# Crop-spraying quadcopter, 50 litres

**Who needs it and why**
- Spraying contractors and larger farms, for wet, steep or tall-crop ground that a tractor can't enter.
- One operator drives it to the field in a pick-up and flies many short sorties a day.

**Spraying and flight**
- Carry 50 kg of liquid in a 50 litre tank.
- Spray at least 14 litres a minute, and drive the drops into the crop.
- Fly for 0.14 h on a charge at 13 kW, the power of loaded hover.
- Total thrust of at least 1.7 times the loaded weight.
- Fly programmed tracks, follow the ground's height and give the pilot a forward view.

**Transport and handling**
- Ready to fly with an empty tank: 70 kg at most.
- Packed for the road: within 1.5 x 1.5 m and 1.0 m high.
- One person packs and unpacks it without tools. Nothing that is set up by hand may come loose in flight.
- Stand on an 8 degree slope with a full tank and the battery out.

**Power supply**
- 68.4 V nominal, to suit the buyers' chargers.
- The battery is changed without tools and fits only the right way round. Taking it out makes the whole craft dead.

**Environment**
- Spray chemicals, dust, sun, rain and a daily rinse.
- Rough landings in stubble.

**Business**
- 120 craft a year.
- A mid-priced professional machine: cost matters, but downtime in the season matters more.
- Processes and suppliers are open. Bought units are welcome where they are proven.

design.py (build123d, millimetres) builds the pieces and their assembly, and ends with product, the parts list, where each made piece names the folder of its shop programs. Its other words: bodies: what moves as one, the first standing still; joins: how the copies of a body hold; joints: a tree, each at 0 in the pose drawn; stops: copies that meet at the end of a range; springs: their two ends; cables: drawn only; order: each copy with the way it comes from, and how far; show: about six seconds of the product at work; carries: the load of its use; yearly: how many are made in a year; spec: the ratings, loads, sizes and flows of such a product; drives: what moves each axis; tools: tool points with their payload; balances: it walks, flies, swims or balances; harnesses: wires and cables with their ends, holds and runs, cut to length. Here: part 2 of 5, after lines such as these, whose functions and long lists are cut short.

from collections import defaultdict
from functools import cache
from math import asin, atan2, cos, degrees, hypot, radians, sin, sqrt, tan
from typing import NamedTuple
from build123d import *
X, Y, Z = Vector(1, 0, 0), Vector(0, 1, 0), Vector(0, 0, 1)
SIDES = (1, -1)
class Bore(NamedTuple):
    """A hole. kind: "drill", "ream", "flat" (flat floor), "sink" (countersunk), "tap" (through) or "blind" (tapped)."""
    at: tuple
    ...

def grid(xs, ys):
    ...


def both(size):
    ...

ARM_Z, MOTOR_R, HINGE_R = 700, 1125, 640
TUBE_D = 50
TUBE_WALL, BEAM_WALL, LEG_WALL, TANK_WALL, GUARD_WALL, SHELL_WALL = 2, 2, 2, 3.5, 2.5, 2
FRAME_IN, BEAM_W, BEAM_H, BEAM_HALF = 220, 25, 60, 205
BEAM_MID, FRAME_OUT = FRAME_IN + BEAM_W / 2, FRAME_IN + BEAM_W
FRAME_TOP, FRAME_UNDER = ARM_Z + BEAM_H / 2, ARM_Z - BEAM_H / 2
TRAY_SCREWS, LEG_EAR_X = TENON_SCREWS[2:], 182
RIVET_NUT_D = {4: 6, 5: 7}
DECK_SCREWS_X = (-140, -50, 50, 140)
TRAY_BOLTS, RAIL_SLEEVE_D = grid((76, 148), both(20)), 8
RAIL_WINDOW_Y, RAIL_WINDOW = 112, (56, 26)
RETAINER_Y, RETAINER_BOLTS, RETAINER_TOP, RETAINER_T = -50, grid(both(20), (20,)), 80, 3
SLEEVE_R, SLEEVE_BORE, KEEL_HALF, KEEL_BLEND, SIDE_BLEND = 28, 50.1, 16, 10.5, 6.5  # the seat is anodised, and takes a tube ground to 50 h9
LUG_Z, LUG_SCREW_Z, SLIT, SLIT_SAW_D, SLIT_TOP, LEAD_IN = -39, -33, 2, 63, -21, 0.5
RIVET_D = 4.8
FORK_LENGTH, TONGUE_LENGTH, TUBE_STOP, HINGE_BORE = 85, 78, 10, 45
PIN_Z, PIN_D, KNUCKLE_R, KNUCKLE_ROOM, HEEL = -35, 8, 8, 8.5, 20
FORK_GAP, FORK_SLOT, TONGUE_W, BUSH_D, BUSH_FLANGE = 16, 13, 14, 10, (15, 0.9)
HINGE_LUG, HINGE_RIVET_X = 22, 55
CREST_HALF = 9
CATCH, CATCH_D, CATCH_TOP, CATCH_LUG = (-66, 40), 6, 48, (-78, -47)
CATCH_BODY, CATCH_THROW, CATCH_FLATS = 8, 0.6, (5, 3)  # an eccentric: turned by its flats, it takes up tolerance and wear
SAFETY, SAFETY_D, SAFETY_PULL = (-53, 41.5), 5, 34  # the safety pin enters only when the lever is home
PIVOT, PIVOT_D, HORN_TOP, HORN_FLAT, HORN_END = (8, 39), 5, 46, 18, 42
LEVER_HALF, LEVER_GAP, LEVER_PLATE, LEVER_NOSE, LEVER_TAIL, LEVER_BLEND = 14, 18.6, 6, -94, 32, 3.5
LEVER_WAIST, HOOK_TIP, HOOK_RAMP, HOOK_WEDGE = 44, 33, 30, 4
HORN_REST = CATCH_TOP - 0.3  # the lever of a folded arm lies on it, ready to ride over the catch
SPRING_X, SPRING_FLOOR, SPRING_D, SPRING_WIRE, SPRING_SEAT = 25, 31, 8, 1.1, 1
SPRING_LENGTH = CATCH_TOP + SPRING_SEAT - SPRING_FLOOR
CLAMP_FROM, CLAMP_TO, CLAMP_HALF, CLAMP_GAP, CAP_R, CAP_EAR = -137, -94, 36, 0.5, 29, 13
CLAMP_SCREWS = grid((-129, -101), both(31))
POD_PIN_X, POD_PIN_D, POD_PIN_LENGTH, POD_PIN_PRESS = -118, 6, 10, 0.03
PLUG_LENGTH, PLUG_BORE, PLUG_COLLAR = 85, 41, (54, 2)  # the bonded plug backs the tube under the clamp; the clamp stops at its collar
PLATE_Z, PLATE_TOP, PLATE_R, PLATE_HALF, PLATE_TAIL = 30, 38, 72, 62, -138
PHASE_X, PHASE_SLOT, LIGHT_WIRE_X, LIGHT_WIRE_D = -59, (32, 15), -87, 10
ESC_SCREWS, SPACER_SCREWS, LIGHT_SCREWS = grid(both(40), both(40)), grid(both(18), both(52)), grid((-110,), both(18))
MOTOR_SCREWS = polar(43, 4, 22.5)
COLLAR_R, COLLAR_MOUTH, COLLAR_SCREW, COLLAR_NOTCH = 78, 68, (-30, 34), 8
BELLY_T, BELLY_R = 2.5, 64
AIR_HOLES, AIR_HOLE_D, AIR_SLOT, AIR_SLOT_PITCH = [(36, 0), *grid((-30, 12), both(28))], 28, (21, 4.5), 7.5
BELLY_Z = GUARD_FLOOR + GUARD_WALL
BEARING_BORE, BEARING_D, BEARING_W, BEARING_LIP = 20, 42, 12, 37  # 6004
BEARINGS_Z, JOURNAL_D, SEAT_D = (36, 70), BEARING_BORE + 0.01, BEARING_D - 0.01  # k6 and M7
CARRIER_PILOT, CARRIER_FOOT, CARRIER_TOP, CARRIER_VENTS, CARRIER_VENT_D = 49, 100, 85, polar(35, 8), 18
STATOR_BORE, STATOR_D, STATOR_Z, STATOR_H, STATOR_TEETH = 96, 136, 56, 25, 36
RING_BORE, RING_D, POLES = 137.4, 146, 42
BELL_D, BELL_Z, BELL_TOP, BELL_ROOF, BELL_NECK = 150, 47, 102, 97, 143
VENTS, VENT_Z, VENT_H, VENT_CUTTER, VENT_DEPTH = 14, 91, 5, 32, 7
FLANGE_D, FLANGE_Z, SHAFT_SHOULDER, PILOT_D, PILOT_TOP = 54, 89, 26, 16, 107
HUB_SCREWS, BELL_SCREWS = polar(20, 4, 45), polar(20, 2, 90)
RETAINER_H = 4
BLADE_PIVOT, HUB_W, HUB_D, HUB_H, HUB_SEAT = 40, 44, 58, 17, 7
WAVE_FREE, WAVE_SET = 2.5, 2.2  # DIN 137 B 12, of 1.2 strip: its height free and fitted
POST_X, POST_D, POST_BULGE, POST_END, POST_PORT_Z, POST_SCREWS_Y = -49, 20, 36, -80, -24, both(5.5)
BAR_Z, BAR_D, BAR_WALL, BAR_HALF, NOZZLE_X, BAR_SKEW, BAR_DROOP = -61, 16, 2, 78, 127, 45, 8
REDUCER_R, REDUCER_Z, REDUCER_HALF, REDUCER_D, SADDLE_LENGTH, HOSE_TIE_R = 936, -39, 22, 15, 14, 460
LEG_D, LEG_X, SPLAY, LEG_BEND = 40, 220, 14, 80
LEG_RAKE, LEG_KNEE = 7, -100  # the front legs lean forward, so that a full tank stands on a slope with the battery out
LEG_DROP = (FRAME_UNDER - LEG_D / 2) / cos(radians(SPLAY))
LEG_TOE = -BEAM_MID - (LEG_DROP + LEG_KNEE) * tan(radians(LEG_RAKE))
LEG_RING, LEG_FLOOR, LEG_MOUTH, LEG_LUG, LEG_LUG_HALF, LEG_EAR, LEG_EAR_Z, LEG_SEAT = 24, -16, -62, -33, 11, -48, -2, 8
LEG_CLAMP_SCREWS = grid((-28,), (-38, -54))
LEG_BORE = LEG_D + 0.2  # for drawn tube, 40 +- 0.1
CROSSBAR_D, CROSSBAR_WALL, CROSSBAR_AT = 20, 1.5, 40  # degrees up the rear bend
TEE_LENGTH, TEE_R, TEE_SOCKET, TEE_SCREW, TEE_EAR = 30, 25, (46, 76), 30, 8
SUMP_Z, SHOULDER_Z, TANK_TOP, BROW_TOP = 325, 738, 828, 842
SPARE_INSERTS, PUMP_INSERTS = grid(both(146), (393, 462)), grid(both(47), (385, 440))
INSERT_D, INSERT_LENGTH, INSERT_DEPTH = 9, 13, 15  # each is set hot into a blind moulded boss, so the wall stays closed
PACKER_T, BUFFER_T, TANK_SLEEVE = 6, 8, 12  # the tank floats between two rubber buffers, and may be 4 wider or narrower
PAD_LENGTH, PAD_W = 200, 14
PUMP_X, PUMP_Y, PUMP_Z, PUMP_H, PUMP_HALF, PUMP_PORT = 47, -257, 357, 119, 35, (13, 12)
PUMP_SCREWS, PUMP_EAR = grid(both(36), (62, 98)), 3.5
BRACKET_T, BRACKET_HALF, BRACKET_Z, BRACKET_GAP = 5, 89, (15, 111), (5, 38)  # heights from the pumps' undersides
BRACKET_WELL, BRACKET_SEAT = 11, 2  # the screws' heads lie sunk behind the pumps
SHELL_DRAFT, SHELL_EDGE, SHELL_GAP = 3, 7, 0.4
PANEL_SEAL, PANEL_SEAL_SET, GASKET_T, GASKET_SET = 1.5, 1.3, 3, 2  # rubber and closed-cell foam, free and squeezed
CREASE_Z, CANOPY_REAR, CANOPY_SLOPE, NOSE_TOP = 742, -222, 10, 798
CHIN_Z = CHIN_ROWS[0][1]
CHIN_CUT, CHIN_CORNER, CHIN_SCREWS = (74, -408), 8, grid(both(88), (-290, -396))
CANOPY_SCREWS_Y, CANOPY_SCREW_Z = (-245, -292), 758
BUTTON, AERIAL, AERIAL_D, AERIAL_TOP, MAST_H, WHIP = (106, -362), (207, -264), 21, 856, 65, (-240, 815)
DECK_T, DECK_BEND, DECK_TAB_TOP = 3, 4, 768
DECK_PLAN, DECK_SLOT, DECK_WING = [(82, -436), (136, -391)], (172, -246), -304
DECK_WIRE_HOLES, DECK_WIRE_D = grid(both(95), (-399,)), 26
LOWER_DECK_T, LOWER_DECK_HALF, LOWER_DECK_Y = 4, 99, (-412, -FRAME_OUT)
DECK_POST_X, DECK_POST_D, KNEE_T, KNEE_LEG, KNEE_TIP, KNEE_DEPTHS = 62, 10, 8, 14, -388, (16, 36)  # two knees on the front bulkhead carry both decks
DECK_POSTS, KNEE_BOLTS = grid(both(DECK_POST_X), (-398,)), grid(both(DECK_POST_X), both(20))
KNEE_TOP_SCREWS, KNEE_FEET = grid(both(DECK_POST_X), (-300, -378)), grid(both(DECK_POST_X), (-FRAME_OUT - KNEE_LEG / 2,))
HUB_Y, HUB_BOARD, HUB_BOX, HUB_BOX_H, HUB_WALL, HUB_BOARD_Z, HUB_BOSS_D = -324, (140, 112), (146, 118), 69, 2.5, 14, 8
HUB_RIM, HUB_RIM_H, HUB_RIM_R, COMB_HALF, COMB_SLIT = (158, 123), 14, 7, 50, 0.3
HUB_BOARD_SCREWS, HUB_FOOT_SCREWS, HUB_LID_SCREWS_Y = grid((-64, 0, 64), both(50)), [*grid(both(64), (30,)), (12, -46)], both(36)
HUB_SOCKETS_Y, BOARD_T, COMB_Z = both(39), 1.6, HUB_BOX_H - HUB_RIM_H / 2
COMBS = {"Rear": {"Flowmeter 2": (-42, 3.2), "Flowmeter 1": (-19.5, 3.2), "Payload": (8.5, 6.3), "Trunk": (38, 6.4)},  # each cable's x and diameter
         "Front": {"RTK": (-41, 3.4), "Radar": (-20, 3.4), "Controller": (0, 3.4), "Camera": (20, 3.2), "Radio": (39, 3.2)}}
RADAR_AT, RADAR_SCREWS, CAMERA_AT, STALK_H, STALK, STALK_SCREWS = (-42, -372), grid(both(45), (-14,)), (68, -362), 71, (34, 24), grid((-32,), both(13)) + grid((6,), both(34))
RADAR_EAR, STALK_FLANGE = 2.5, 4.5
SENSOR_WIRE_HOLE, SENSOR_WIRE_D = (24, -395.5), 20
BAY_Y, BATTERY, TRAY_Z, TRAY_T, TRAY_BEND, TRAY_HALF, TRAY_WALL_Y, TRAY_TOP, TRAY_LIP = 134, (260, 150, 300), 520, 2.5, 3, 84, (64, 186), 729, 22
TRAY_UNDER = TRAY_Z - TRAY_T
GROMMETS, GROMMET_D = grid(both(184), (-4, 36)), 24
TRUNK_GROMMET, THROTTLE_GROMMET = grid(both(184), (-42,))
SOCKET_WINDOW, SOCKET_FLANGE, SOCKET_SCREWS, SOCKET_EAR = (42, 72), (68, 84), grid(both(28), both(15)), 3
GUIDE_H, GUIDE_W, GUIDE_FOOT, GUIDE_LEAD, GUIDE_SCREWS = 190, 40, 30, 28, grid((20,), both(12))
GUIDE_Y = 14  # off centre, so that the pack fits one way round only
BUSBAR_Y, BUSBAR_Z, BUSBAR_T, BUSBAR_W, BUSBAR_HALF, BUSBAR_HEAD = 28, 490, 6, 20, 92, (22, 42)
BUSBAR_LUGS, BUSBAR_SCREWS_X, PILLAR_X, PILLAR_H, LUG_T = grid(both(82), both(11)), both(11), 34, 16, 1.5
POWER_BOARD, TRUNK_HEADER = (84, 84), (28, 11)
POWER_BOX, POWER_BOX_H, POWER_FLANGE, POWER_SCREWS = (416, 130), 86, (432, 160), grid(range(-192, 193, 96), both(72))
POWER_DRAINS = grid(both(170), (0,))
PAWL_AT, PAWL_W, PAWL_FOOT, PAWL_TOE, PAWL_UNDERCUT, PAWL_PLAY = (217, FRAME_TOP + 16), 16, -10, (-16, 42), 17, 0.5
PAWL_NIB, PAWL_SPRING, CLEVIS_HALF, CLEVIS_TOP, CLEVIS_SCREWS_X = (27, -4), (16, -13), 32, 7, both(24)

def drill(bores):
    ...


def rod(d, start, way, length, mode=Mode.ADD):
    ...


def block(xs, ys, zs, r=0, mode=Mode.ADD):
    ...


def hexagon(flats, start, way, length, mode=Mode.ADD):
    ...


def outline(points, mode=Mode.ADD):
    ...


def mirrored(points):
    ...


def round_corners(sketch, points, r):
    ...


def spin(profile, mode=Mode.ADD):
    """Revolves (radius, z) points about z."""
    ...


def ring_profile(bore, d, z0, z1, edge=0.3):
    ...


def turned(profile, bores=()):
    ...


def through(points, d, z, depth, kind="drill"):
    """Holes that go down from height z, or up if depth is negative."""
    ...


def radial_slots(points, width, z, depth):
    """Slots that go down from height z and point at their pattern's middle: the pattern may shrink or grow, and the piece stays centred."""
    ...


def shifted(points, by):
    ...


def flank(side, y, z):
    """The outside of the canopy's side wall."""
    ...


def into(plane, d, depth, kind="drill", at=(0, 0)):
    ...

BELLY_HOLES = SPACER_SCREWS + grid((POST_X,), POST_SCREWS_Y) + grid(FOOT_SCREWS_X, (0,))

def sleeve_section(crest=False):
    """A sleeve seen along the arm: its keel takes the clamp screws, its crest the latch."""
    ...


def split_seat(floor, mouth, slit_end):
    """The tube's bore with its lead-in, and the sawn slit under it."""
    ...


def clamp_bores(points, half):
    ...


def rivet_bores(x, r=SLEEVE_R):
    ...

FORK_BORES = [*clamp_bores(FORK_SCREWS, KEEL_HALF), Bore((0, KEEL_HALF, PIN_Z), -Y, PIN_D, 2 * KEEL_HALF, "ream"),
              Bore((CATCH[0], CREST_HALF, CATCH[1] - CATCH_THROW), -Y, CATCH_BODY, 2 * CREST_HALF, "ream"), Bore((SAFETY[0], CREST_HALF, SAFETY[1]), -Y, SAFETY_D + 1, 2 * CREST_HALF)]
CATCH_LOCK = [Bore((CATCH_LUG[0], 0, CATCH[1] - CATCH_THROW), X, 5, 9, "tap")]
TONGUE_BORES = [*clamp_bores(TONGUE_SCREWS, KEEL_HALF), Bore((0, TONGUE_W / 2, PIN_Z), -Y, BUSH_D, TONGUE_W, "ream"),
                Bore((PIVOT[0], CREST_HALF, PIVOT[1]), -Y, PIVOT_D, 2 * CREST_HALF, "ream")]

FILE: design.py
SPRING_BORE = through([(SPRING_X, 0)], SPRING_D + 1, HORN_TOP, HORN_TOP - SPRING_FLOOR, "flat")
HINGE_SLIT_X = 48


def hinge_half(way, length, crest):
    """The blank that fork and tongue share. way: 1 outward, -1 inward; crest: the latch lug's outline, going away from the joint."""
    under, lug = PIN_Z - KNUCKLE_R, length - HINGE_LUG
    keel = [(length, SLEEVE_R), (length, LUG_Z), (lug, LUG_Z), (lug - 6, -SLEEVE_R), (HEEL + 10, -SLEEVE_R), (HEEL, under), (0, under)]
    keel = [(way * x, z) for x, z in keel]
    with BuildPart() as p:
        extrude(sleeve_section(crest=True), length, both=True)
        with BuildSketch(Plane.XZ) as side:
            outline(crest + keel)
            with Locations((0, PIN_Z)):
                Circle(KNUCKLE_R)
            round_corners(side, [*keel[3:5], (0, PIN_Z + KNUCKLE_R), *[c for c in crest[1:] if c[1] == SLEEVE_R]], SIDE_BLEND)
            round_corners(side, [*keel[1:3], keel[5]], 4)
        extrude(amount=30, both=True, mode=Mode.INTERSECT)
        block((0, -way * 20), both(30), (PIN_Z + KNUCKLE_R, 0), mode=Mode.SUBTRACT)
        split_seat(way * TUBE_STOP, way * length, way * HINGE_SLIT_X)
        rod(HINGE_BORE, (0, 0, 0), X * way, TUBE_STOP, Mode.SUBTRACT)
    return p.part


def make_hinge_fork():
    back, front = CATCH_LUG
    with BuildPart() as p:
        add(hinge_half(-1, FORK_LENGTH, [(0, SLEEVE_R), (front + 2, SLEEVE_R), (front, CATCH_TOP), (back, CATCH_TOP), (back, SLEEVE_R)]))
        block((-FORK_SLOT, 20), both(FORK_GAP / 2), (-50, PIN_Z + KNUCKLE_ROOM), 4.5, Mode.SUBTRACT)
        drill(FORK_BORES + CATCH_LOCK + rivet_bores(-HINGE_RIVET_X))
    return p.part


def make_hinge_tongue():
    with BuildPart() as p:
        add(hinge_half(1, TONGUE_LENGTH, [(0, HORN_REST), (HORN_FLAT, HORN_TOP), (HORN_END, SLEEVE_R)]))
        for s in SIDES:
            with BuildSketch(Plane.XZ.offset(s * TONGUE_W / 2)), Locations((KNUCKLE_ROOM - 15, PIN_Z + KNUCKLE_ROOM - 15)):
                RectangleRounded(30, 30, SIDE_BLEND)
            extrude(amount=s * 25, mode=Mode.SUBTRACT)
        drill(TONGUE_BORES + SPRING_BORE + rivet_bores(HINGE_RIVET_X))
    return p.part


LEVER_BORES = [Bore((PIVOT[0], LEVER_HALF, PIVOT[1]), -Y, PIVOT_D, 2 * LEVER_HALF, "ream"), Bore((SAFETY[0], LEVER_HALF, SAFETY[1]), -Y, SAFETY_D + 0.1, 2 * LEVER_HALF)]
LEVER_SEAT = through([(SPRING_X, 0)], SPRING_D + 2, CATCH_TOP, -SPRING_SEAT, "flat")


def make_latch_lever():
    top, wedge = CATCH_TOP + LEVER_PLATE, radians(HOOK_WEDGE)
    tip, throat = ((CATCH[0] - CATCH_D / 2 / cos(wedge) + (z - CATCH[1]) * tan(wedge), z) for z in (HOOK_TIP, LEVER_WAIST))
    nose = [(LEVER_NOSE, top), (LEVER_NOSE, HOOK_TIP + (tip[0] - 3 - LEVER_NOSE) * tan(radians(HOOK_RAMP))), (tip[0] - 3, HOOK_TIP), tip]
    belly = [throat, (SAFETY[0] - 8, LEVER_WAIST), (SAFETY[0] - 5, SAFETY[1] - 5), (SAFETY[0] + 4, SAFETY[1] - 5), (SAFETY[0] + 12, LEVER_WAIST - 1),
             (PIVOT[0] - 22, LEVER_WAIST - 2), (PIVOT[0] - 7, HOOK_TIP), (PIVOT[0] + 5, HOOK_TIP)]
    with BuildPart() as p:
        with BuildSketch(Plane.XZ) as side:
            outline([*nose, *belly, (LEVER_TAIL, CATCH_TOP - 1), (LEVER_TAIL, top)])
            round_corners(side, belly, LEVER_BLEND)
            round_corners(side, [*nose, (LEVER_TAIL, top)], 1.5)
        extrude(amount=LEVER_HALF, both=True)
        block(both(120), both(LEVER_GAP / 2), (0, CATCH_TOP), mode=Mode.SUBTRACT)
        drill(LEVER_BORES + LEVER_SEAT)
    return p.part


def make_catch_pin():
    with BuildPart() as p:
        Cylinder(CATCH_BODY / 2 - 0.02, 2 * CREST_HALF - 1)
        rod(CATCH_D, (CATCH_THROW, 0, -LEVER_HALF), Z, 2 * LEVER_HALF + CATCH_FLATS[1])
        for s in SIDES:
            block(both(CATCH_BODY), (s * CATCH_FLATS[0] / 2, s * CATCH_BODY), (LEVER_HALF, LEVER_HALF + CATCH_FLATS[1]), mode=Mode.SUBTRACT)
    return p.part


def make_hinge_liner():
    """Lines the cable way at the joint, so that the harness glides over a round edge."""
    with BuildPart() as p:
        spin(ring_profile(HINGE_BORE - 6, HINGE_BORE - 0.2, 0.5, TUBE_STOP))
        fillet(p.edges().filter_by(GeomType.CIRCLE).group_by(SortBy.RADIUS)[0], 2.4)
    return p.part


GUIDE_CUP = 10


def make_cable_guide():
    """Carries the harness's grommet at the root of the arm."""
    r = TUBE_D / 2 - TUBE_WALL - 0.1
    return turned([(GROMMET_D / 2, GUIDE_CUP - TRAY_T), (r - 2, GUIDE_CUP - TRAY_T), (r - 2, 0), (r, 0), (r, GUIDE_CUP - 1), (r - 1, GUIDE_CUP), (GROMMET_D / 2, GUIDE_CUP)])


def headed_pin(d, head, grip, tail):
    """A pin's profile with the head under z = 0; its running clearance comes off the shank."""
    return [(0, -head[1]), (head[0] / 2 - 0.5, -head[1]), (head[0] / 2, 0.5 - head[1]), (head[0] / 2, 0), (d / 2 - 0.03, 0), (d / 2 - 0.03, grip), *tail]


PIN_GRIP, PIN_THREAD, PIN_TAIL, CLIP_Z = 2 * KEEL_HALF - 0.5, 6, 10, 2 * LEVER_HALF + 0.1
HINGE_PIN = headed_pin(PIN_D, (12, 3), PIN_GRIP, [(PIN_THREAD / 2, PIN_GRIP), (PIN_THREAD / 2, PIN_GRIP + PIN_TAIL - 0.7), (PIN_THREAD / 2 - 0.7, PIN_GRIP + PIN_TAIL), (0, PIN_GRIP + PIN_TAIL)])
PIN_RELIEF = (4.6, PIN_GRIP, 1.5)  # diameter, z, width
LEVER_PIN = headed_pin(PIVOT_D, (9, 2), CLIP_Z + 2.2, [(PIVOT_D / 2 - 0.5, CLIP_Z + 2.7), (0, CLIP_Z + 2.7)])
CLIP_GROOVE = (4, CLIP_Z, 0.75)  # DIN 6799
HINGE_BUSH = [(PIN_D / 2, -BUSH_FLANGE[1]), (BUSH_FLANGE[0] / 2, -BUSH_FLANGE[1]), (BUSH_FLANGE[0] / 2, 0), (BUSH_D / 2 + 0.02, 0), (BUSH_D / 2 + 0.02, 6), (BUSH_D / 2 - 0.2, 6.6), (PIN_D / 2, 6.6)]


def grooved(profile, d, z, width):
    with BuildPart() as p:
        spin(profile)
        spin(ring_profile(d, 30, z, z + width), Mode.SUBTRACT)
    return p.part


def make_hinge_pin():
    return grooved(HINGE_PIN, *PIN_RELIEF)


def make_lever_pin():
    return grooved(LEVER_PIN, *CLIP_GROOVE)


def make_hinge_bush():
    return turned(HINGE_BUSH)


# ======== Pod base and motor

SADDLE_BORES, CAP_BORES = through(CLAMP_SCREWS, 5.5, PLATE_Z, PLATE_Z - CLAMP_GAP), through(CLAMP_SCREWS, 5.5, -CLAMP_GAP, CAP_EAR + 8)
SADDLE_PIN = through([(POD_PIN_X, 0)], POD_PIN_D - POD_PIN_PRESS, PLATE_Z, 6, "ream")
PLUG_R = TUBE_D / 2 - TUBE_WALL - 0.1  # the glue line keeps the aluminium off the carbon
PLUG_OUTSIDE = [(PLUG_R - 1, -PLUG_LENGTH), (PLUG_R, 1 - PLUG_LENGTH), (PLUG_R, 0), (PLUG_COLLAR[0] / 2, 0), (PLUG_COLLAR[0] / 2, PLUG_COLLAR[1])]
PLUG_INSIDE = [(PLUG_BORE / 2 + 1, PLUG_COLLAR[1]), (PLUG_BORE / 2, PLUG_COLLAR[1] - 1), (PLUG_BORE / 2, TRAY_T - PLUG_LENGTH), (GROMMET_D / 2, TRAY_T - PLUG_LENGTH), (GROMMET_D / 2, -PLUG_LENGTH)]
PLUG_PIN = [Bore((PLUG_R, 0, POD_PIN_X - CLAMP_TO), -X, POD_PIN_D + 0.05, 4)]


def make_tube_plug():
    return turned(PLUG_OUTSIDE + PLUG_INSIDE, PLUG_PIN)


def make_pod_saddle():
    with BuildPart() as p:
        block((CLAMP_FROM, CLAMP_TO), both(CLAMP_HALF), (CLAMP_GAP, PLATE_Z))
        rod(TUBE_D, (CLAMP_FROM, 0, 0), X, CLAMP_TO - CLAMP_FROM, Mode.SUBTRACT)
        drill(SADDLE_BORES + SADDLE_PIN)
    return p.part


CAP_SEATS = through(CLAMP_SCREWS, 9, -CAP_R, CAP_EAR - CAP_R, "flat")


def make_pod_cap():
    with BuildPart() as p:
        with BuildSketch(Plane.YZ.offset(CLAMP_FROM)):
            outline(mirrored([(11, -CAP_R), (CLAMP_HALF, -CAP_EAR - 2.5), (CLAMP_HALF, -CLAMP_GAP)]))
            Circle(TUBE_D / 2, mode=Mode.SUBTRACT)
        extrude(amount=CLAMP_TO - CLAMP_FROM)
        drill(CAP_BORES + CAP_SEATS)
    return p.part


PLATE_BORES = [*through(CLAMP_SCREWS, 5, PLATE_TOP, PLATE_TOP - PLATE_Z, "tap"), *through(ESC_SCREWS + SPACER_SCREWS, 4, PLATE_TOP, PLATE_TOP - PLATE_Z, "tap"),
               *through(LIGHT_SCREWS, 3, PLATE_TOP, PLATE_TOP - PLATE_Z, "tap"), *through(MOTOR_SCREWS, 5.5, PLATE_TOP, PLATE_TOP - PLATE_Z),
               *through([(LIGHT_WIRE_X, 0)], LIGHT_WIRE_D, PLATE_TOP, PLATE_TOP - PLATE_Z)]
PLATE_EDGE_BORES = [Bore((COLLAR_SCREW[0], s * PLATE_HALF, COLLAR_SCREW[1]), Y * -s, 3, 7, "blind") for s in SIDES]


def make_motor_plate():
    with BuildPart() as p:
        with BuildSketch(Plane.XY.offset(PLATE_Z)) as plan:
            Circle(PLATE_R)
            Rectangle(200, 2 * PLATE_HALF, mode=Mode.INTERSECT)
            outline([(0, CLAMP_HALF), (PLATE_TAIL, CLAMP_HALF), (PLATE_TAIL, -CLAMP_HALF), (0, -CLAMP_HALF)])
            round_corners(plan, grid((-sqrt(PLATE_R ** 2 - CLAMP_HALF ** 2),), both(CLAMP_HALF)), 12)
            round_corners(plan, grid((PLATE_TAIL,), both(CLAMP_HALF)), 5)
            with Locations((PHASE_X, 0)):
                SlotOverall(*PHASE_SLOT, rotation=90, mode=Mode.SUBTRACT)
            Circle(BEARING_LIP / 2, mode=Mode.SUBTRACT)
            with Locations(*CARRIER_VENTS):
                Circle(CARRIER_VENT_D / 2 - 1, mode=Mode.SUBTRACT)
        extrude(amount=PLATE_TOP - PLATE_Z)
        rod(CARRIER_PILOT + 0.2, (0, 0, BEARINGS_Z[0]), Z, 5, Mode.SUBTRACT)
        drill(PLATE_BORES + PLATE_EDGE_BORES)
    return p.part


def make_belly_plate():
    with BuildPart() as p:
        with BuildSketch(Plane.XY.offset(BELLY_Z)):
            Circle(BELLY_R - 2)
            with Locations(*AIR_HOLES):
                Circle(AIR_HOLE_D / 2, mode=Mode.SUBTRACT)
        extrude(amount=BELLY_T)
        drill(through(BELLY_HOLES, 4.5, BELLY_Z, -BELLY_T))
    return p.part


SEAT_TOP = BEARINGS_Z[1] + BEARING_W
CARRIER_OUTSIDE = [(CARRIER_PILOT / 2 - 0.4, BEARINGS_Z[0] + 0.2), (CARRIER_PILOT / 2, BEARINGS_Z[0] + 0.6), (CARRIER_PILOT / 2, PLATE_TOP), (CARRIER_FOOT / 2, PLATE_TOP),
                   (CARRIER_FOOT / 2, STATOR_Z), (STATOR_BORE / 2 - 0.03, STATOR_Z), (STATOR_BORE / 2 - 0.03, STATOR_Z + STATOR_H - 1), (STATOR_BORE / 2 - 1, STATOR_Z + STATOR_H),
                   (CARRIER_PILOT / 2, STATOR_Z + STATOR_H), (CARRIER_PILOT / 2, CARRIER_TOP)]
CARRIER_INSIDE = [(SEAT_D / 2 + LEAD_IN, BEARINGS_Z[0] + 0.2), (SEAT_D / 2, BEARINGS_Z[0] + 0.2 + LEAD_IN), (SEAT_D / 2, SEAT_TOP), (BEARING_LIP / 2, SEAT_TOP), (BEARING_LIP / 2, CARRIER_TOP)]
CARRIER_BORES = through(CARRIER_VENTS, CARRIER_VENT_D, PLATE_TOP, PLATE_TOP - STATOR_Z - STATOR_H) + through(MOTOR_SCREWS, 5, PLATE_TOP, -14, "blind")


def make_stator_carrier():
    return turned(CARRIER_OUTSIDE + CARRIER_INSIDE[::-1], CARRIER_BORES)


OUTER_SPACER = ring_profile(BEARING_LIP, BEARING_D - 0.2, BEARINGS_Z[0] + BEARING_W, BEARINGS_Z[1])
INNER_SPACER = ring_profile(BEARING_BORE + 0.2, SHAFT_SHOULDER - 1, BEARINGS_Z[0] + BEARING_W, BEARINGS_Z[1])
SHAFT_RETAINER = ring_profile(8.5, SHAFT_SHOULDER, BEARINGS_Z[0] - RETAINER_H, BEARINGS_Z[0])
SHAFT_END = BEARINGS_Z[0] + 0.5
SHAFT = [(0, SHAFT_END), (JOURNAL_D / 2 - LEAD_IN, SHAFT_END), (JOURNAL_D / 2, SHAFT_END + 1), (JOURNAL_D / 2, SEAT_TOP), (SHAFT_SHOULDER / 2, SEAT_TOP),
         (SHAFT_SHOULDER / 2, FLANGE_Z), (FLANGE_D / 2, FLANGE_Z), (FLANGE_D / 2, BELL_ROOF), (PILOT_D / 2 - 0.02, BELL_ROOF),
         (PILOT_D / 2 - 0.02, PILOT_TOP - 1), (PILOT_D / 2 - 1, PILOT_TOP), (0, PILOT_TOP)]
SHAFT_THREAD = through([(0, 0)], 8, SHAFT_END, -19, "blind")
FLANGE_BORES = through(HUB_SCREWS, 5, BELL_ROOF, BELL_ROOF - FLANGE_Z, "tap") + through(BELL_SCREWS, 4, BELL_ROOF, BELL_ROOF - FLANGE_Z, "tap")


def make_outer_spacer():
    return turned(OUTER_SPACER)


def make_inner_spacer():
    return turned(INNER_SPACER)


def make_shaft_retainer():
    return turned(SHAFT_RETAINER)


def make_motor_shaft():
    return turned(SHAFT, SHAFT_THREAD + FLANGE_BORES)


RING_TOP = STATOR_Z + STATOR_H + 2
BELL_OUTSIDE = [(BELL_D / 2, BELL_Z), (BELL_D / 2, BELL_TOP - 3), (BELL_D / 2 - 4, BELL_TOP - 1), (HUB_D / 2 + 6, BELL_TOP - 1), (HUB_D / 2 + 4, BELL_TOP)]
BELL_INSIDE = [(RING_D / 2 + 0.05 + LEAD_IN, BELL_Z), (RING_D / 2 + 0.05, BELL_Z + 1), (RING_D / 2 + 0.05, RING_TOP), (BELL_NECK / 2, RING_TOP), (BELL_NECK / 2, BELL_ROOF), (PILOT_D / 2, BELL_ROOF), (PILOT_D / 2, BELL_TOP)]
BELL_BORES = through(HUB_SCREWS, 5.5, BELL_TOP, BELL_TOP - BELL_ROOF) + through(BELL_SCREWS, 4.5, BELL_TOP, BELL_TOP - BELL_ROOF, "sink")
VENT_R = BELL_D / 2 + VENT_CUTTER / 2 - VENT_DEPTH


def make_motor_bell():
    with BuildPart() as p:
        spin(BELL_OUTSIDE + BELL_INSIDE[::-1])
        with BuildSketch(Plane.XY.offset(VENT_Z)), PolarLocations(VENT_R, VENTS):
            Circle(VENT_CUTTER / 2)
        extrude(amount=VENT_H, mode=Mode.SUBTRACT)
        drill(BELL_BORES)
    return p.part


# ======== Nozzle bar

POST = [(0, POST_END), (POST_BULGE / 2 - 3, POST_END), (POST_BULGE / 2 - 3, BAR_Z - 13), (POST_BULGE / 2, BAR_Z - 9), (POST_BULGE / 2, BAR_Z + 9), (POST_D / 2, BAR_Z + 18), (POST_D / 2, 0), (0, 0)]
VALVE_THREAD, POST_WAY = through([(0, 0)], 10, POST_END, -13, "tap"), through([(0, 0)], 8.5, POST_END, POST_END - POST_PORT_Z - 5)


def bar_way(hand):
    return Vector(cos(radians(BAR_SKEW)), hand * sin(radians(BAR_SKEW)), 0)


def post_bores(hand):
    return [Bore(tuple(Z * BAR_Z - bar_way(hand) * (POST_BULGE / 2)), bar_way(hand), BAR_D + 0.1, POST_BULGE), Bore((-POST_D / 2, 0, POST_PORT_Z), X, 8, 7.5, "tap"),
            *through(grid((0,), POST_SCREWS_Y), 4, 0, 9, "blind")]


def make_nozzle_post_a():
    return turned(POST, VALVE_THREAD + POST_WAY + post_bores(1))


def make_nozzle_post_b():
    return turned(POST, VALVE_THREAD + POST_WAY + post_bores(-1))


BAR_BORES = through([(0, 0)], 8, BAR_D / 2, BAR_D)


def tube(d, wall, x0, x1, bores=()):
    with BuildPart() as p:
        rod(d, (x0, 0, 0), X, x1 - x0)
        rod(d - 2 * wall, (x0, 0, 0), X, x1 - x0, Mode.SUBTRACT)
        drill(bores)
    return p.part


def make_nozzle_bar():
    return tube(BAR_D, BAR_WALL, -BAR_HALF, BAR_HALF, BAR_BORES)


def make_hose_saddle():
    with BuildPart() as p:
        with BuildSketch(Plane.YZ):
            outline(mirrored([(5, REDUCER_Z), (6, -30), (15, -23), (13, -15)]))
            with Locations((0, REDUCER_Z)):
                Circle(REDUCER_D / 2 + 2)
                Circle(REDUCER_D / 2 + 0.1, mode=Mode.SUBTRACT)
            Circle(TUBE_D / 2 + 0.1, mode=Mode.SUBTRACT)
        extrude(amount=SADDLE_LENGTH / 2, both=True)
    return p.part


# ======== Landing gear; the socket's z runs up the leg, its x outward

LEG_UP = Vector(sin(radians(SPLAY)), 0, cos(radians(SPLAY)))
LEG_FLANGE = Plane((0, 0, 0), (LEG_UP.Z, 0, -LEG_UP.X), LEG_UP)
LEG_BOLTS = [(BEAM_MID - LEG_X, 9, 14), (LEG_EAR_X - LEG_X, 6.6, 11)]  # x, hole, seat
LEG_BORES = [into(LEG_FLANGE, d, 14, at=(x, 0)) for x, d, _ in LEG_BOLTS]
LEG_SEATS = [Bore(tuple(LEG_FLANGE.from_local_coords((x, 0, -LEG_SEAT - 9))), LEG_UP, d, 9, "flat") for x, _, d in LEG_BOLTS]
LEG_CLAMP = clamp_bores(LEG_CLAMP_SCREWS, LEG_LUG_HALF)
LEG_SLIT = (4 - LEG_D / 2 - SLIT_SAW_D / 2, -50)  # where the saw's middle stops


def make_leg_socket():
    with BuildPart() as p:
        for reach, z in ((LEG_LUG, LEG_MOUTH), (LEG_EAR, LEG_EAR_Z)):
            with BuildSketch(Plane.XY.offset(z)) as plan:
                Circle(LEG_RING)
                outline([(0, LEG_LUG_HALF), (reach, LEG_LUG_HALF), (reach, -LEG_LUG_HALF), (0, -LEG_LUG_HALF)])
                round_corners(plan, grid((-sqrt(LEG_RING ** 2 - LEG_LUG_HALF ** 2),), both(LEG_LUG_HALF)), 8.5)
                round_corners(plan, grid((reach,), both(LEG_LUG_HALF)), 1)
            extrude(amount=20 - z)
        split(bisect_by=LEG_FLANGE, keep=Keep.BOTTOM)
        spin([(0, LEG_MOUTH), (LEG_BORE / 2 + LEAD_IN, LEG_MOUTH), (LEG_BORE / 2, LEG_MOUTH + LEAD_IN), (LEG_BORE / 2, LEG_FLOOR), (0, LEG_FLOOR)], Mode.SUBTRACT)
        with BuildSketch(Plane.XZ), Locations((LEG_SLIT[0], (LEG_SLIT[1] + LEG_MOUTH) / 2)):
            SlotCenterToCenter(LEG_SLIT[1] - LEG_MOUTH, SLIT_SAW_D, rotation=90)
        extrude(amount=SLIT / 2, both=True, mode=Mode.SUBTRACT)
        drill(LEG_BORES + LEG_SEATS + LEG_CLAMP + LEG_SPOTS)
    return p.part


LEG_SPOTS = [Bore((x, LEG_LUG_HALF + 2, z), -Y, 8, 2.5, "flat") for x, z in LEG_CLAMP_SCREWS]


def make_leg_hoop():
    with BuildPart() as p:
        with BuildLine(Plane.YZ) as path:
            FilletPolyline((-BEAM_MID, LEG_FLOOR), (-BEAM_MID, LEG_KNEE), (LEG_TOE, -LEG_DROP), (BEAM_MID, -LEG_DROP), (BEAM_MID, LEG_FLOOR), radius=LEG_BEND)
        with BuildSketch(Plane((0, -BEAM_MID, LEG_FLOOR))):
            Circle(LEG_D / 2)
            Circle(LEG_D / 2 - LEG_WALL, mode=Mode.SUBTRACT)
        sweep(path=path.line)
    return p.part


def hoop_at(side):
    return Rot(0, 0, 90 - 90 * side) * Pos(LEG_X, 0, FRAME_UNDER) * Rot(0, -SPLAY, 0)


def tee_at(side):
    """On the rear bend: x up along the tube, z across the clamp's split, into the bend."""
    a, s = radians(CROSSBAR_AT), radians(SPLAY)
    up = Vector(-side * sin(s), 0, cos(s))
    centre = Vector(side * LEG_X, BEAM_MID - LEG_BEND, FRAME_UNDER) - up * (LEG_DROP - LEG_BEND)
    along = Y * cos(a) + up * sin(a)
    return Plane(centre + (Y * sin(a) - up * cos(a)) * LEG_BEND, along, X.cross(along)), centre


def leg_clamp(side, way):
    """One half of the clamp round the bend, and the room of the tube in it."""
    plane, centre = tee_at(side)
    centre = plane.to_local_coords(centre)
    with BuildPart() as half:
        rod(2 * TEE_R, (-TEE_LENGTH / 2, 0, 0), X, TEE_LENGTH)
        block(both(8), both(TEE_SCREW + 7), both(TEE_EAR), 4)
        block(both(50), both(50), (way * CLAMP_GAP, way * 50), mode=Mode.INTERSECT)
        drill(through(grid((0,), both(TEE_SCREW)), 4.5, TEE_EAR, 2 * TEE_EAR))
    with BuildPart() as bend, Locations(Plane(centre, centre, X.cross(centre))):
        Torus(LEG_BEND, LEG_D / 2 + 0.05)
    return half.part, bend.part


def crossbar_tee(side):
    plane = tee_at(side)[0]
    inward = plane.to_local_coords(plane.origin - X * side)
    half, bend = leg_clamp(side, 1)
    with BuildPart() as p:
        rod(CROSSBAR_D + 9, inward * 15, inward, TEE_SOCKET[1] - 15)
        block(both(50), both(TEE_SCREW + 8), (-50, CLAMP_GAP), mode=Mode.SUBTRACT)
        add(half)
        add(bend, mode=Mode.SUBTRACT)
        rod(CROSSBAR_D + 0.2, inward * TEE_SOCKET[0], inward, 60, Mode.SUBTRACT)
        drill(through(grid((0,), both(TEE_SCREW)), 4.5, 30, 40) + through(grid((0,), both(TEE_SCREW)), 8, 30, 30 - TEE_EAR, "flat"))
    return p.part


def make_right_tee():
    return crossbar_tee(1)


def make_left_tee():
    return crossbar_tee(-1)


def make_tee_cap():
    half, bend = leg_clamp(1, -1)
    with BuildPart() as p:
        add(half)
        add(bend, mode=Mode.SUBTRACT)
    return p.part


CROSSBAR_HALF = round(tee_at(1)[0].origin.X - TEE_SOCKET[0] - 1)


def make_crossbar():
    return tube(CROSSBAR_D, CROSSBAR_WALL, -CROSSBAR_HALF, CROSSBAR_HALF)


# ======== Flat pieces round the tank

def plate(points, t, r, bores=()):
    with BuildPart() as p:
        with BuildSketch() as plan:
            outline(points)
            fillet(plan.vertices(), r)
        extrude(amount=t)
        drill(bores)
    return p.part


def make_tank_pad():
    return plate(mirrored([(PAD_W / 2, y) for y in both(PAD_LENGTH / 2)]), SHOULDER_Z - FRAME_TOP, 3)


def make_tank_retainer():
    return plate(mirrored([(31, 8), (31, 34), (11, RETAINER_TOP + 10)]), RETAINER_T, 6, through(RETAINER_BOLTS, 5.5, RETAINER_T, RETAINER_T) + through([(0, RETAINER_TOP)], RAIL_SLEEVE_D + 1, RETAINER_T, RETAINER_T))


def make_retainer_packer():
    return plate(mirrored([(31, 8), (31, BEAM_H / 2)]), PACKER_T, 6, through(RETAINER_BOLTS, 6.6, PACKER_T, PACKER_T))

BRACKET_SLOTS = shifted(PUMP_INSERTS, (0, -PUMP_Z))
BRACKET_BORES = [b for x in both(PUMP_X) for b in through(shifted(PUMP_SCREWS, (x, 0)), 4, BRACKET_T, BRACKET_T, "tap")]


def make_pump_bracket():
    low, high = BRACKET_Z
    with BuildPart() as p:
        with BuildSketch() as plan:
            outline(mirrored([(BRACKET_HALF - 8, low), (BRACKET_HALF, BRACKET_GAP[1]), (BRACKET_HALF, high), (BRACKET_GAP[0], high), BRACKET_GAP]))
            fillet(plan.vertices(), 4)
        extrude(amount=BRACKET_T)
        radial_slots(BRACKET_SLOTS, 5.5, BRACKET_T, BRACKET_T)
        radial_slots(BRACKET_SLOTS, BRACKET_WELL, BRACKET_T, BRACKET_T - BRACKET_SEAT)
        drill(BRACKET_BORES)
    return p.part


# ======== Nose decks and hub box, in the product's plan

TAB_LEAN = radians(SHELL_DRAFT)
TAB_OUTSIDE = flank(1, 0, CANOPY_SCREW_Z).offset(-SHELL_WALL)
DECK_FLAT_X = TAB_OUTSIDE.origin.X + ((TAB_OUTSIDE.origin.Z - FRAME_TOP - DECK_T - DECK_BEND) * sin(TAB_LEAN) - DECK_T - DECK_BEND) / cos(TAB_LEAN)
TAB_LENGTH = DECK_TAB_TOP - FRAME_TOP - DECK_T - DECK_BEND
DECK_HOLES = [(5.5, grid(DECK_SCREWS_X, (-BEAM_MID,))), (4.5, DECK_POSTS + KNEE_TOP_SCREWS + grid(both(AERIAL[0]), AERIAL[1:])), (DECK_WIRE_D, DECK_WIRE_HOLES)]
TAB_BORES = [into(flank(s, y, CANOPY_SCREW_Z).offset(-SHELL_WALL), RIVET_NUT_D[4], DECK_T) for s, y in grid(SIDES, CANOPY_SCREWS_Y)]


def deck_plan(half):
    with BuildSketch() as plan:
        points = [*DECK_PLAN, (DECK_PLAN[1][0], DECK_SLOT[1]), DECK_SLOT, (DECK_SLOT[0], DECK_WING), (half, DECK_WING), (half, CANOPY_REAR)]
        outline(mirrored(points))
        round_corners(plan, mirrored(points[:5]), 4)
        for d, places in DECK_HOLES:
            with Locations(*places):
                Circle(d / 2, mode=Mode.SUBTRACT)
    return plan.sketch


def flange(edge, out, length, t, r, angle, leg):
    """Folds a flange up from the middle of a sheet's lower edge."""
    a = radians(angle)
    with BuildSketch(Plane(edge, out, out.cross(Z))) as section:
        with BuildLine():
            ends = []
            for radius in (r, r + t):
                CenterArc((0, r + t), radius, -90, angle)
                knee = Vector(radius * sin(a), r + t - radius * cos(a))
                ends.append(knee + Vector(cos(a), sin(a)) * leg)
                Line(knee, ends[-1])
            Line(*ends)
            Line((0, 0), (0, t))
        make_face()
    extrude(section.sketch, length / 2, both=True)


def make_upper_deck():
    with BuildPart() as p:
        extrude(Pos(0, 0, FRAME_TOP) * deck_plan(DECK_FLAT_X), DECK_T)
        for s in SIDES:
            flange((s * DECK_FLAT_X, (DECK_WING + CANOPY_REAR) / 2, FRAME_TOP), X * s, CANOPY_REAR - DECK_WING, DECK_T, DECK_BEND, 90 + SHELL_DRAFT, TAB_LENGTH)
        drill(TAB_BORES)
    return p.part


LOWER_DECK_Z = CHIN_Z - LOWER_DECK_T
LOWER_DECK_TAPS = through(shifted(RADAR_SCREWS, RADAR_AT) + shifted(STALK_SCREWS, CAMERA_AT), 3, LOWER_DECK_T, LOWER_DECK_T, "tap")


def make_lower_deck():
    sizes = [(4.5, DECK_POSTS + KNEE_FEET + CHIN_SCREWS), (3.4, shifted(HUB_FOOT_SCREWS, (0, HUB_Y))), (SENSOR_WIRE_D, [SENSOR_WIRE_HOLE])]
    holes = [b for d, places in sizes for b in through(places, d, LOWER_DECK_T, LOWER_DECK_T)]
    return plate(mirrored(grid((LOWER_DECK_HALF,), LOWER_DECK_Y)), LOWER_DECK_T, 8, holes + LOWER_DECK_TAPS)


def pillar(d, h):
    return [(0, 0), *ring_profile(0, d, 0, h)[1:-1], (0, h)]


POST_THREAD = 11


def make_deck_post():
    h = FRAME_TOP - CHIN_Z
    return turned(pillar(DECK_POST_D, h), through([(0, 0)], 4, 0, -POST_THREAD, "blind") + through([(0, 0)], 4, h, POST_THREAD, "blind"))


MAST_D = 16


def make_antenna_mast():
    return turned(pillar(MAST_D, MAST_H), through([(0, 0)], 4, 0, -POST_THREAD, "blind") + through([(0, 0)], 6, MAST_H, POST_THREAD, "blind"))


# The knee lies flat: its x and y are the product's y and z
KNEE_BORES = [Bore((-FRAME_OUT, ARM_Z + KNEE_BOLTS[0][1], KNEE_T / 2), -X, 5, 12, "blind"), Bore((-FRAME_OUT, ARM_Z + KNEE_BOLTS[1][1], KNEE_T / 2), -X, 5, KNEE_LEG, "tap"),
              *[Bore((y, FRAME_TOP, KNEE_T / 2), -Y, 4, POST_THREAD, "blind") for _, y in KNEE_TOP_SCREWS[:2]], Bore((KNEE_FEET[0][1], CHIN_Z, KNEE_T / 2), Y, 4, POST_THREAD, "blind")]


def make_nose_knee():
    back, leg = -FRAME_OUT, -FRAME_OUT - KNEE_LEG
    points = [(leg, FRAME_TOP - KNEE_DEPTHS[1]), (leg, CHIN_Z), (back, CHIN_Z), (back, FRAME_TOP), (KNEE_TIP, FRAME_TOP), (KNEE_TIP, FRAME_TOP - KNEE_DEPTHS[0])]
    with BuildPart() as p:
        with BuildSketch() as side:
            outline(points)
            round_corners(side, points[1:], 1)
            round_corners(side, points[:1], 5)
        extrude(amount=KNEE_T)
        drill(KNEE_BORES)
    return p.part


HUB_ROOM = [size - 2 * HUB_WALL for size in HUB_BOX]
COMB_T, LID_SKIRT, LID_PLAY = (HUB_RIM[1] - HUB_ROOM[1]) / 2, 2, 0.2


def centred(size, zs, r=0, grow=0, mode=Mode.ADD):
    block(both(size[0] / 2 + grow), both(size[1] / 2 + grow), zs, r and r + grow, mode)


def lid_bores(reach, d, depth):
    return [Bore((s * (HUB_RIM[0] / 2 + reach), y, COMB_Z), X * -s, d, depth) for s, y in grid(SIDES, HUB_LID_SCREWS_Y)]


def make_hub_box():
    with BuildPart() as p:
        centred(HUB_BOX, (0, HUB_BOX_H), BOARD_CORNER + HUB_WALL)
        centred(HUB_RIM, (HUB_BOX_H - HUB_RIM_H, HUB_BOX_H), HUB_RIM_R)
        block(both(COMB_HALF + 3), both(HUB_RIM[1] / 2), (HUB_BOX_H - HUB_RIM_H - HUB_WALL, HUB_BOX_H))
        centred(HUB_ROOM, (HUB_WALL, HUB_BOX_H), BOARD_CORNER, mode=Mode.SUBTRACT)
        block(both(COMB_HALF), both(HUB_RIM[1]), (HUB_BOX_H - HUB_RIM_H, HUB_BOX_H), mode=Mode.SUBTRACT)
        for places, height in ((HUB_BOARD_SCREWS, HUB_BOARD_Z), (HUB_FOOT_SCREWS, HUB_BOARD_Z - 2.5)):
            for at in places:
                rod(HUB_BOSS_D, (*at, 0), Z, height)
        drill(through(HUB_BOARD_SCREWS, 2.3, HUB_BOARD_Z, 10) + through(HUB_FOOT_SCREWS, 2.3, 0, -10) + lid_bores(0, LID_INSERT[0], 7))
    return p.part


def make_hub_lid():
    under = HUB_BOX_H + GASKET_SET
    with BuildPart() as p:
        centred(HUB_RIM, (COMB_Z - 5, under + HUB_WALL), HUB_RIM_R, LID_PLAY + LID_SKIRT)
        centred(HUB_RIM, (0, under), HUB_RIM_R, LID_PLAY, Mode.SUBTRACT)
        block(both(COMB_HALF), both(HUB_RIM[1]), (0, HUB_BOX_H - 2), mode=Mode.SUBTRACT)
        for y in (0, *both(HUB_ROOM[1] / 2 - 3)):
            block(both(HUB_ROOM[0] / 2 - 3), (y - 1, y + 1), (under - 4, under))
        drill(lid_bores(LID_PLAY + LID_SKIRT, 3.4, LID_SKIRT))
    return p.part


def frame_gasket(outside, r, opening, opening_r, t, screws=(), d=0):
    with BuildPart() as p:
        centred(outside, (0, t), r)
        centred(opening, (0, t), opening_r, mode=Mode.SUBTRACT)
        drill(through(screws, d, t, t))
    return p.part


def make_hub_gasket():
    return frame_gasket(HUB_RIM, HUB_RIM_R, HUB_ROOM, BOARD_CORNER, GASKET_T)


def comb(cables):
    """Lies flat, with its slits toward +y; the rim's notch presses them shut."""
    with BuildPart() as p:
        with BuildSketch():
            Rectangle(2 * COMB_HALF + COMB_SLIT * len(cables), HUB_RIM_H)
            for x, d in cables.values():
                with Locations((x, 0)):
                    Circle(d / 2 - 0.1, mode=Mode.SUBTRACT)
                    Rectangle(COMB_SLIT, HUB_RIM_H, align=(Align.CENTER, Align.MIN), mode=Mode.SUBTRACT)
        extrude(amount=COMB_T)
    return p.part


def make_rear_comb():
    return comb(COMBS["Rear"])


def make_front_comb():
    return comb(COMBS["Front"])


def board(size, holes, d, pegs=()):
    return plate(mirrored(grid((size[0] / 2,), both(size[1] / 2))), BOARD_T, BOARD_CORNER, through(holes, d, BOARD_T, BOARD_T) + through(pegs, 3, BOARD_T, BOARD_T))


BOARD_CORNER, PILLARS = 3, grid(both(PILLAR_X), both(BUSBAR_Y))


def make_hub_board():
    return board(HUB_BOARD, HUB_BOARD_SCREWS, 3.2)


def make_power_board():
    return board(POWER_BOARD, PILLARS, 4.3, shifted([(7.3, -2.1)], TRUNK_HEADER))  # the peg of a Mini-Fit header


CAMERA_SCREWS = grid((0,), both(17))


def make_camera_stalk():
    with BuildPart() as p:
        block(both(STALK[0] / 2), both(STALK[1] / 2), (-STALK_H, 0), 8)
        block((-38, 12), both(20), (-STALK_FLANGE, 0), 5)
        block((0, 12), both(39), (-STALK_FLANGE, 0), 5)
        block(both(STALK[0] / 2), both(22), (-STALK_H, 4 - STALK_H), 8)
        block(both(STALK[0] / 2 - 3), both(STALK[1] / 2 - 3), (-STALK_H, 0), 5, Mode.SUBTRACT)
        rod(14, (0, 0, -16), -X, STALK[0], Mode.SUBTRACT)
        drill(through(STALK_SCREWS, 3.4, 0, STALK_FLANGE) + through(CAMERA_SCREWS, 3.4, -STALK_H, -4) + through(CAMERA_SCREWS, 7, 0, STALK_FLANGE))
    return p.part


# ======== Battery bay, about the battery's middle

TRAY_FLAT = (FRAME_IN - TRAY_T - TRAY_BEND, TRAY_HALF - TRAY_T - TRAY_BEND)
TRAY_WALL = [y - BAY_Y for y in TRAY_WALL_Y]
TRAY_LIP_HALF = FRAME_IN - 14
GUIDE_X = BATTERY[0] / 2 + 1
TRAY_HOLES = [(GROMMET_D, [*GROMMETS, TRUNK_GROMMET, THROTTLE_GROMMET]), (5.5, mirrored(shifted(GUIDE_SCREWS, (GUIDE_X, GUIDE_Y))))]
TRAY_BORES = through(POWER_SCREWS, 4, TRAY_Z, TRAY_T) + through(SOCKET_SCREWS, 3.4, TRAY_Z, TRAY_T, "sink")


def tray_floor():
    with BuildSketch() as plan:
        Rectangle(2 * TRAY_FLAT[0], 2 * TRAY_FLAT[1])
        RectangleRounded(*SOCKET_WINDOW, 3, mode=Mode.SUBTRACT)
        for d, places in TRAY_HOLES:
            with Locations(*places):
                Circle(d / 2, mode=Mode.SUBTRACT)
    return plan.sketch


def tray_windows():
    """The openings of a side wall, as (y, z)."""
    with BuildSketch() as wall:
        with Locations((RAIL_WINDOW_Y - BAY_Y, ARM_Z)):
            SlotOverall(*RAIL_WINDOW)
        for d, places in ((5.5, TRAY_BOLTS), (6.6, TRAY_SCREWS)):
            with Locations(*shifted(places, (-BAY_Y, ARM_Z))):
                Circle(d / 2)
        with Locations((sum(TRAY_WALL) / 2, (TRAY_Z + FRAME_UNDER) / 2 + 5)):
            RectangleRounded(50, 100, 20)
    return wall.sketch


def make_battery_tray():
    with BuildPart() as p:
        extrude(Pos(0, 0, TRAY_UNDER) * tray_floor(), TRAY_T)
        for s in SIDES:
            flange((s * TRAY_FLAT[0], sum(TRAY_WALL) / 2, TRAY_UNDER), X * s, TRAY_WALL[1] - TRAY_WALL[0], TRAY_T, TRAY_BEND, 90, TRAY_TOP - TRAY_Z - TRAY_BEND)
            flange((0, s * TRAY_FLAT[1], TRAY_UNDER), Y * s, 2 * TRAY_LIP_HALF, TRAY_T, TRAY_BEND, 90, TRAY_LIP - TRAY_BEND)
        extrude(Plane.YZ * tray_windows(), FRAME_OUT, both=True, mode=Mode.SUBTRACT)
        drill(TRAY_BORES)
    return p.part


GUIDE_RIB = (6, 16)


def make_battery_guide():
    with BuildPart() as p:
        block((0, 4), both(GUIDE_W / 2), (0, GUIDE_H))
        block((0, GUIDE_FOOT), both(GUIDE_W / 2), (0, 6))
        with BuildSketch(Plane.XZ):
            outline([(0, 0), (GUIDE_FOOT, 0), (GUIDE_FOOT, 6), (6, GUIDE_H), (0, GUIDE_H)])
        extrude(amount=2, both=True)
        with BuildSketch(Plane.YZ):
            outline(mirrored([(GUIDE_RIB[1] / 2, 0), (GUIDE_RIB[1] / 2, GUIDE_H - 1.5 * GUIDE_LEAD), (2, GUIDE_H)]))
        extrude(amount=-GUIDE_RIB[0])
        with BuildSketch(Plane.XZ):
            outline([(-GUIDE_RIB[0], GUIDE_H - GUIDE_LEAD), (2, GUIDE_H), (-GUIDE_RIB[0], GUIDE_H)])
        extrude(amount=GUIDE_W, both=True, mode=Mode.SUBTRACT)
        drill(through(GUIDE_SCREWS, 5.5, 6, 6))
    return p.part


BUSBAR_TAPS = through(BUSBAR_LUGS, 5, BUSBAR_T, BUSBAR_T, "tap") + through(grid(both(PILLAR_X), (0,)), 4, BUSBAR_T, BUSBAR_T, "tap")


def make_busbar():
    half = [(BUSBAR_HALF - BUSBAR_HEAD[0], BUSBAR_W / 2), (BUSBAR_HALF - BUSBAR_HEAD[0], BUSBAR_HEAD[1] / 2), (BUSBAR_HALF, BUSBAR_HEAD[1] / 2)]
    holes = through(grid(BUSBAR_SCREWS_X, (0,)), 6.6, BUSBAR_T, BUSBAR_T)
    return plate(mirrored(half + [(x, -y) for x, y in half[::-1]]), BUSBAR_T, 3, holes + BUSBAR_TAPS)


@cache
def power_box_body(inset):
    with BuildPart() as p:
        with BuildSketch():
            RectangleRounded(POWER_BOX[0] - 2 * inset, POWER_BOX[1] - 2 * inset, 16 - inset)
        extrude(amount=inset - POWER_BOX_H, taper=SHELL_DRAFT)
        fillet(p.edges().group_by(Axis.Z)[0], 9 - inset)
    return p.part


POWER_BOX_BORES = through(POWER_SCREWS, 4.5, 0, SHELL_WALL) + through(POWER_DRAINS, 4, -POWER_BOX_H, -SHELL_WALL - 1)


def make_power_cover():
    with BuildPart() as p:
        add(power_box_body(0))
        block(both(POWER_FLANGE[0] / 2), both(POWER_FLANGE[1] / 2), (-SHELL_WALL, 0))
        add(power_box_body(SHELL_WALL), mode=Mode.SUBTRACT)
        drill(POWER_BOX_BORES)
    return p.part


def make_cover_gasket():
    return frame_gasket([2 * half for half in TRAY_FLAT], 3, [size - 2 * SHELL_WALL for size in POWER_BOX], 14, GASKET_T, POWER_SCREWS, 4.5)


def make_socket_gasket():
    return frame_gasket(SOCKET_FLANGE, 3, SOCKET_WINDOW, 3, PANEL_SEAL, SOCKET_SCREWS, 3.4)


def ledge(y, drop=0.0):
    """A point of the hook's jaw, or of the pack's ledge under it."""
    return y, PAWL_TOE[1] + (y - PAWL_TOE[0]) * tan(radians(PAWL_UNDERCUT)) - drop


PAWL_BORE, CLEVIS_BORE = ([Bore((half, 0, 0), -X, PIVOT_D, 2 * half, "ream")] for half in (PAWL_W / 2, LEVER_HALF))
PAWL_ARCH = PAWL_SPRING[1] + SPRING_LENGTH - 2
PAWL_SEAT = through([(0, PAWL_SPRING[0])], SPRING_D + 1, PAWL_ARCH - 3, -5, "flat")
CLEVIS_UNDER, CLEVIS_SCREWS = FRAME_TOP - PAWL_AT[1], grid(CLEVIS_SCREWS_X, (BEAM_MID - PAWL_AT[0],))
CLEVIS_BORES = through(CLEVIS_SCREWS, 5.5, PAWL_FOOT, PAWL_FOOT - CLEVIS_UNDER) + through([(0, PAWL_SPRING[0])], SPRING_D + 1, PAWL_FOOT, PAWL_FOOT - PAWL_SPRING[1], "flat")


def make_battery_latch():
    nib, drop = PAWL_NIB
    inside = [(8, PAWL_ARCH), (nib - 4, PAWL_ARCH), (7, 10)]
    with BuildPart() as p:
        with BuildSketch(Plane.YZ) as side:
            outline([(-5, PAWL_FOOT), (-2, PAWL_FOOT), (6, -6), *inside[:2], (nib - 2, drop), PAWL_NIB, (40, 6), (40, 10), inside[2], (7, 72), (1, 72),
                     (PAWL_TOE[0], PAWL_TOE[1] + 4), PAWL_TOE, ledge(-3), (-5, 5)])
            round_corners(side, [*inside, ledge(-3)], LEVER_BLEND)
            round_corners(side, [(40, 6), (40, 10), (7, 72), (1, 72)], 1.5)
        extrude(amount=PAWL_W / 2, both=True)
        drill(PAWL_BORE + PAWL_SEAT)
    return p.part


def make_latch_clevis():
    with BuildPart() as p:
        block(both(CLEVIS_HALF), (-6, FRAME_OUT - PAWL_AT[0]), (CLEVIS_UNDER, PAWL_FOOT), 4)
        for s in SIDES:
            block((s * (PAWL_W / 2 + 0.2), s * LEVER_HALF), both(6), (PAWL_FOOT, CLEVIS_TOP))
        drill(CLEVIS_BORE + CLEVIS_BORES)
    return p.part


# ======== Standard parts

CAP_HEADS, BUTTON_HEADS = {3: (5.5, 2.5), 4: (7, 3), 5: (8.5, 4), 6: (10, 5), 8: (13, 6)}, {3: (5.7, 2), 4: (7.6, 2.5), 5: (9.5, 3), 6: (10.5, 4), 8: (14, 5)}
SCREW_STANDARDS = {"Cap": "ISO4762 M", "Button": "ISO7380 M", "Sunk": "ISO10642 M", "Tapping": "TAPPING "}


@cache
def make_screw(kind, d, length):
    shank = [(0, -length), (0.38 * d, -length), (d / 2, 0.12 * d - length)]
    if kind == "Cap":
        (head, key), top = CAP_HEADS[d], d
        profile = shank + [(d / 2, 0), (head / 2, 0), (head / 2, 0.9 * d), (head / 2 - 0.08 * d, d), (0, d)]
    elif kind == "Button":
        (head, key), top = BUTTON_HEADS[d], 0.55 * d
        profile = shank + [(d / 2, 0), (head / 2, 0), (head / 2, 0.15 * top), (0.42 * head, 0.6 * top), (0.64 * key, top), (0, top)]
    elif kind == "Sunk":
        key, top = BUTTON_HEADS[d][1], 0
        profile = shank + [(d / 2, -0.62 * d), (1.12 * d, 0), (0, 0)]
    else:
        key, top = 0.6 * d, 0.8 * d
        profile = [(0, -length), (0.1 * d, -length), (d / 2, 0.8 * d - length), (d / 2, 0), (0.95 * d, 0), (0.95 * d, 0.5 * d), (0.62 * d, top), (0, top)]
    with BuildPart() as p:
        spin(profile)
        hexagon(key, (0, 0, top), -Z, 0.42 * d, Mode.SUBTRACT)
    return p.part


def nut(d, flats, h, collar=0):
    with BuildPart() as p:
        hexagon(flats, (0, 0, 0), Z, h)
        rod(0.9 * flats, (0, 0, 0), Z, h + collar)
        rod(d, (0, 0, 0), Z, h + collar, Mode.SUBTRACT)
    return p.part


def make_lock_nut_m3():
    return nut(3, 5.5, 2.4, 1.6)


def make_lock_nut_m4():
    return nut(4, 7, 3.2, 1.8)


def make_lock_nut_m5():
    return nut(5, 8, 4.7, 1.5)


def make_lock_nut_m6():
    return nut(6, 10, 5.2, 1.8)


def make_e_clip():
    with BuildPart() as p:
        spin(ring_profile(4, 9, 0, 0.7, 0.05))
        block((0, 5), both(1.67), (0, 0.7), mode=Mode.SUBTRACT)
    return p.part


PIVOT_WASHER_T = 2


def make_pivot_washer():
    return turned(ring_profile(8.4, 24, 0, PIVOT_WASHER_T))


def make_wave_washer_m12():
    return turned(ring_profile(13, 24, 0, WAVE_SET, 0.05))  # the room that its waves take when fitted


def make_rail_sleeve():
    return turned(ring_profile(5.3, RAIL_SLEEVE_D, BEAM_WALL - BEAM_W, 0))


# Blind rivets and rivet nuts are drawn without the bulge that setting raises behind the wall, and are joined by "crimp"
def make_blind_rivet():
    return turned([(0, -9), (RIVET_D / 2, -9), (RIVET_D / 2, -6), (RIVET_D / 2 + 0.05, -5.5), (RIVET_D / 2 + 0.05, 0), (4.75, 0), (4.2, 0.9), (1.5, 1.5), (0, 1.5)])


def make_rivet_nut_m4():
    return turned(ring_profile(4, RIVET_NUT_D[4], -10, 0, 0.1))


def make_rivet_nut_m5():
    return turned(ring_profile(5, RIVET_NUT_D[5], -11, 0, 0.1))


def make_chin_nut():
    return turned([(2, -SHELL_WALL + 0.1), (RIVET_NUT_D[4] / 2, -SHELL_WALL + 0.1), (RIVET_NUT_D[4] / 2, 0), (5.5, 0), (5.5, 1), (3.5, 1), (3.5, 5), (2, 5)])


def make_tank_insert():
    return turned(ring_profile(5, INSERT_D, -INSERT_LENGTH, 0))  # without the knurl that melts 0.4 into the boss


def make_tank_sleeve():
    return turned(ring_profile(5.3, RAIL_SLEEVE_D, 0, TANK_SLEEVE))
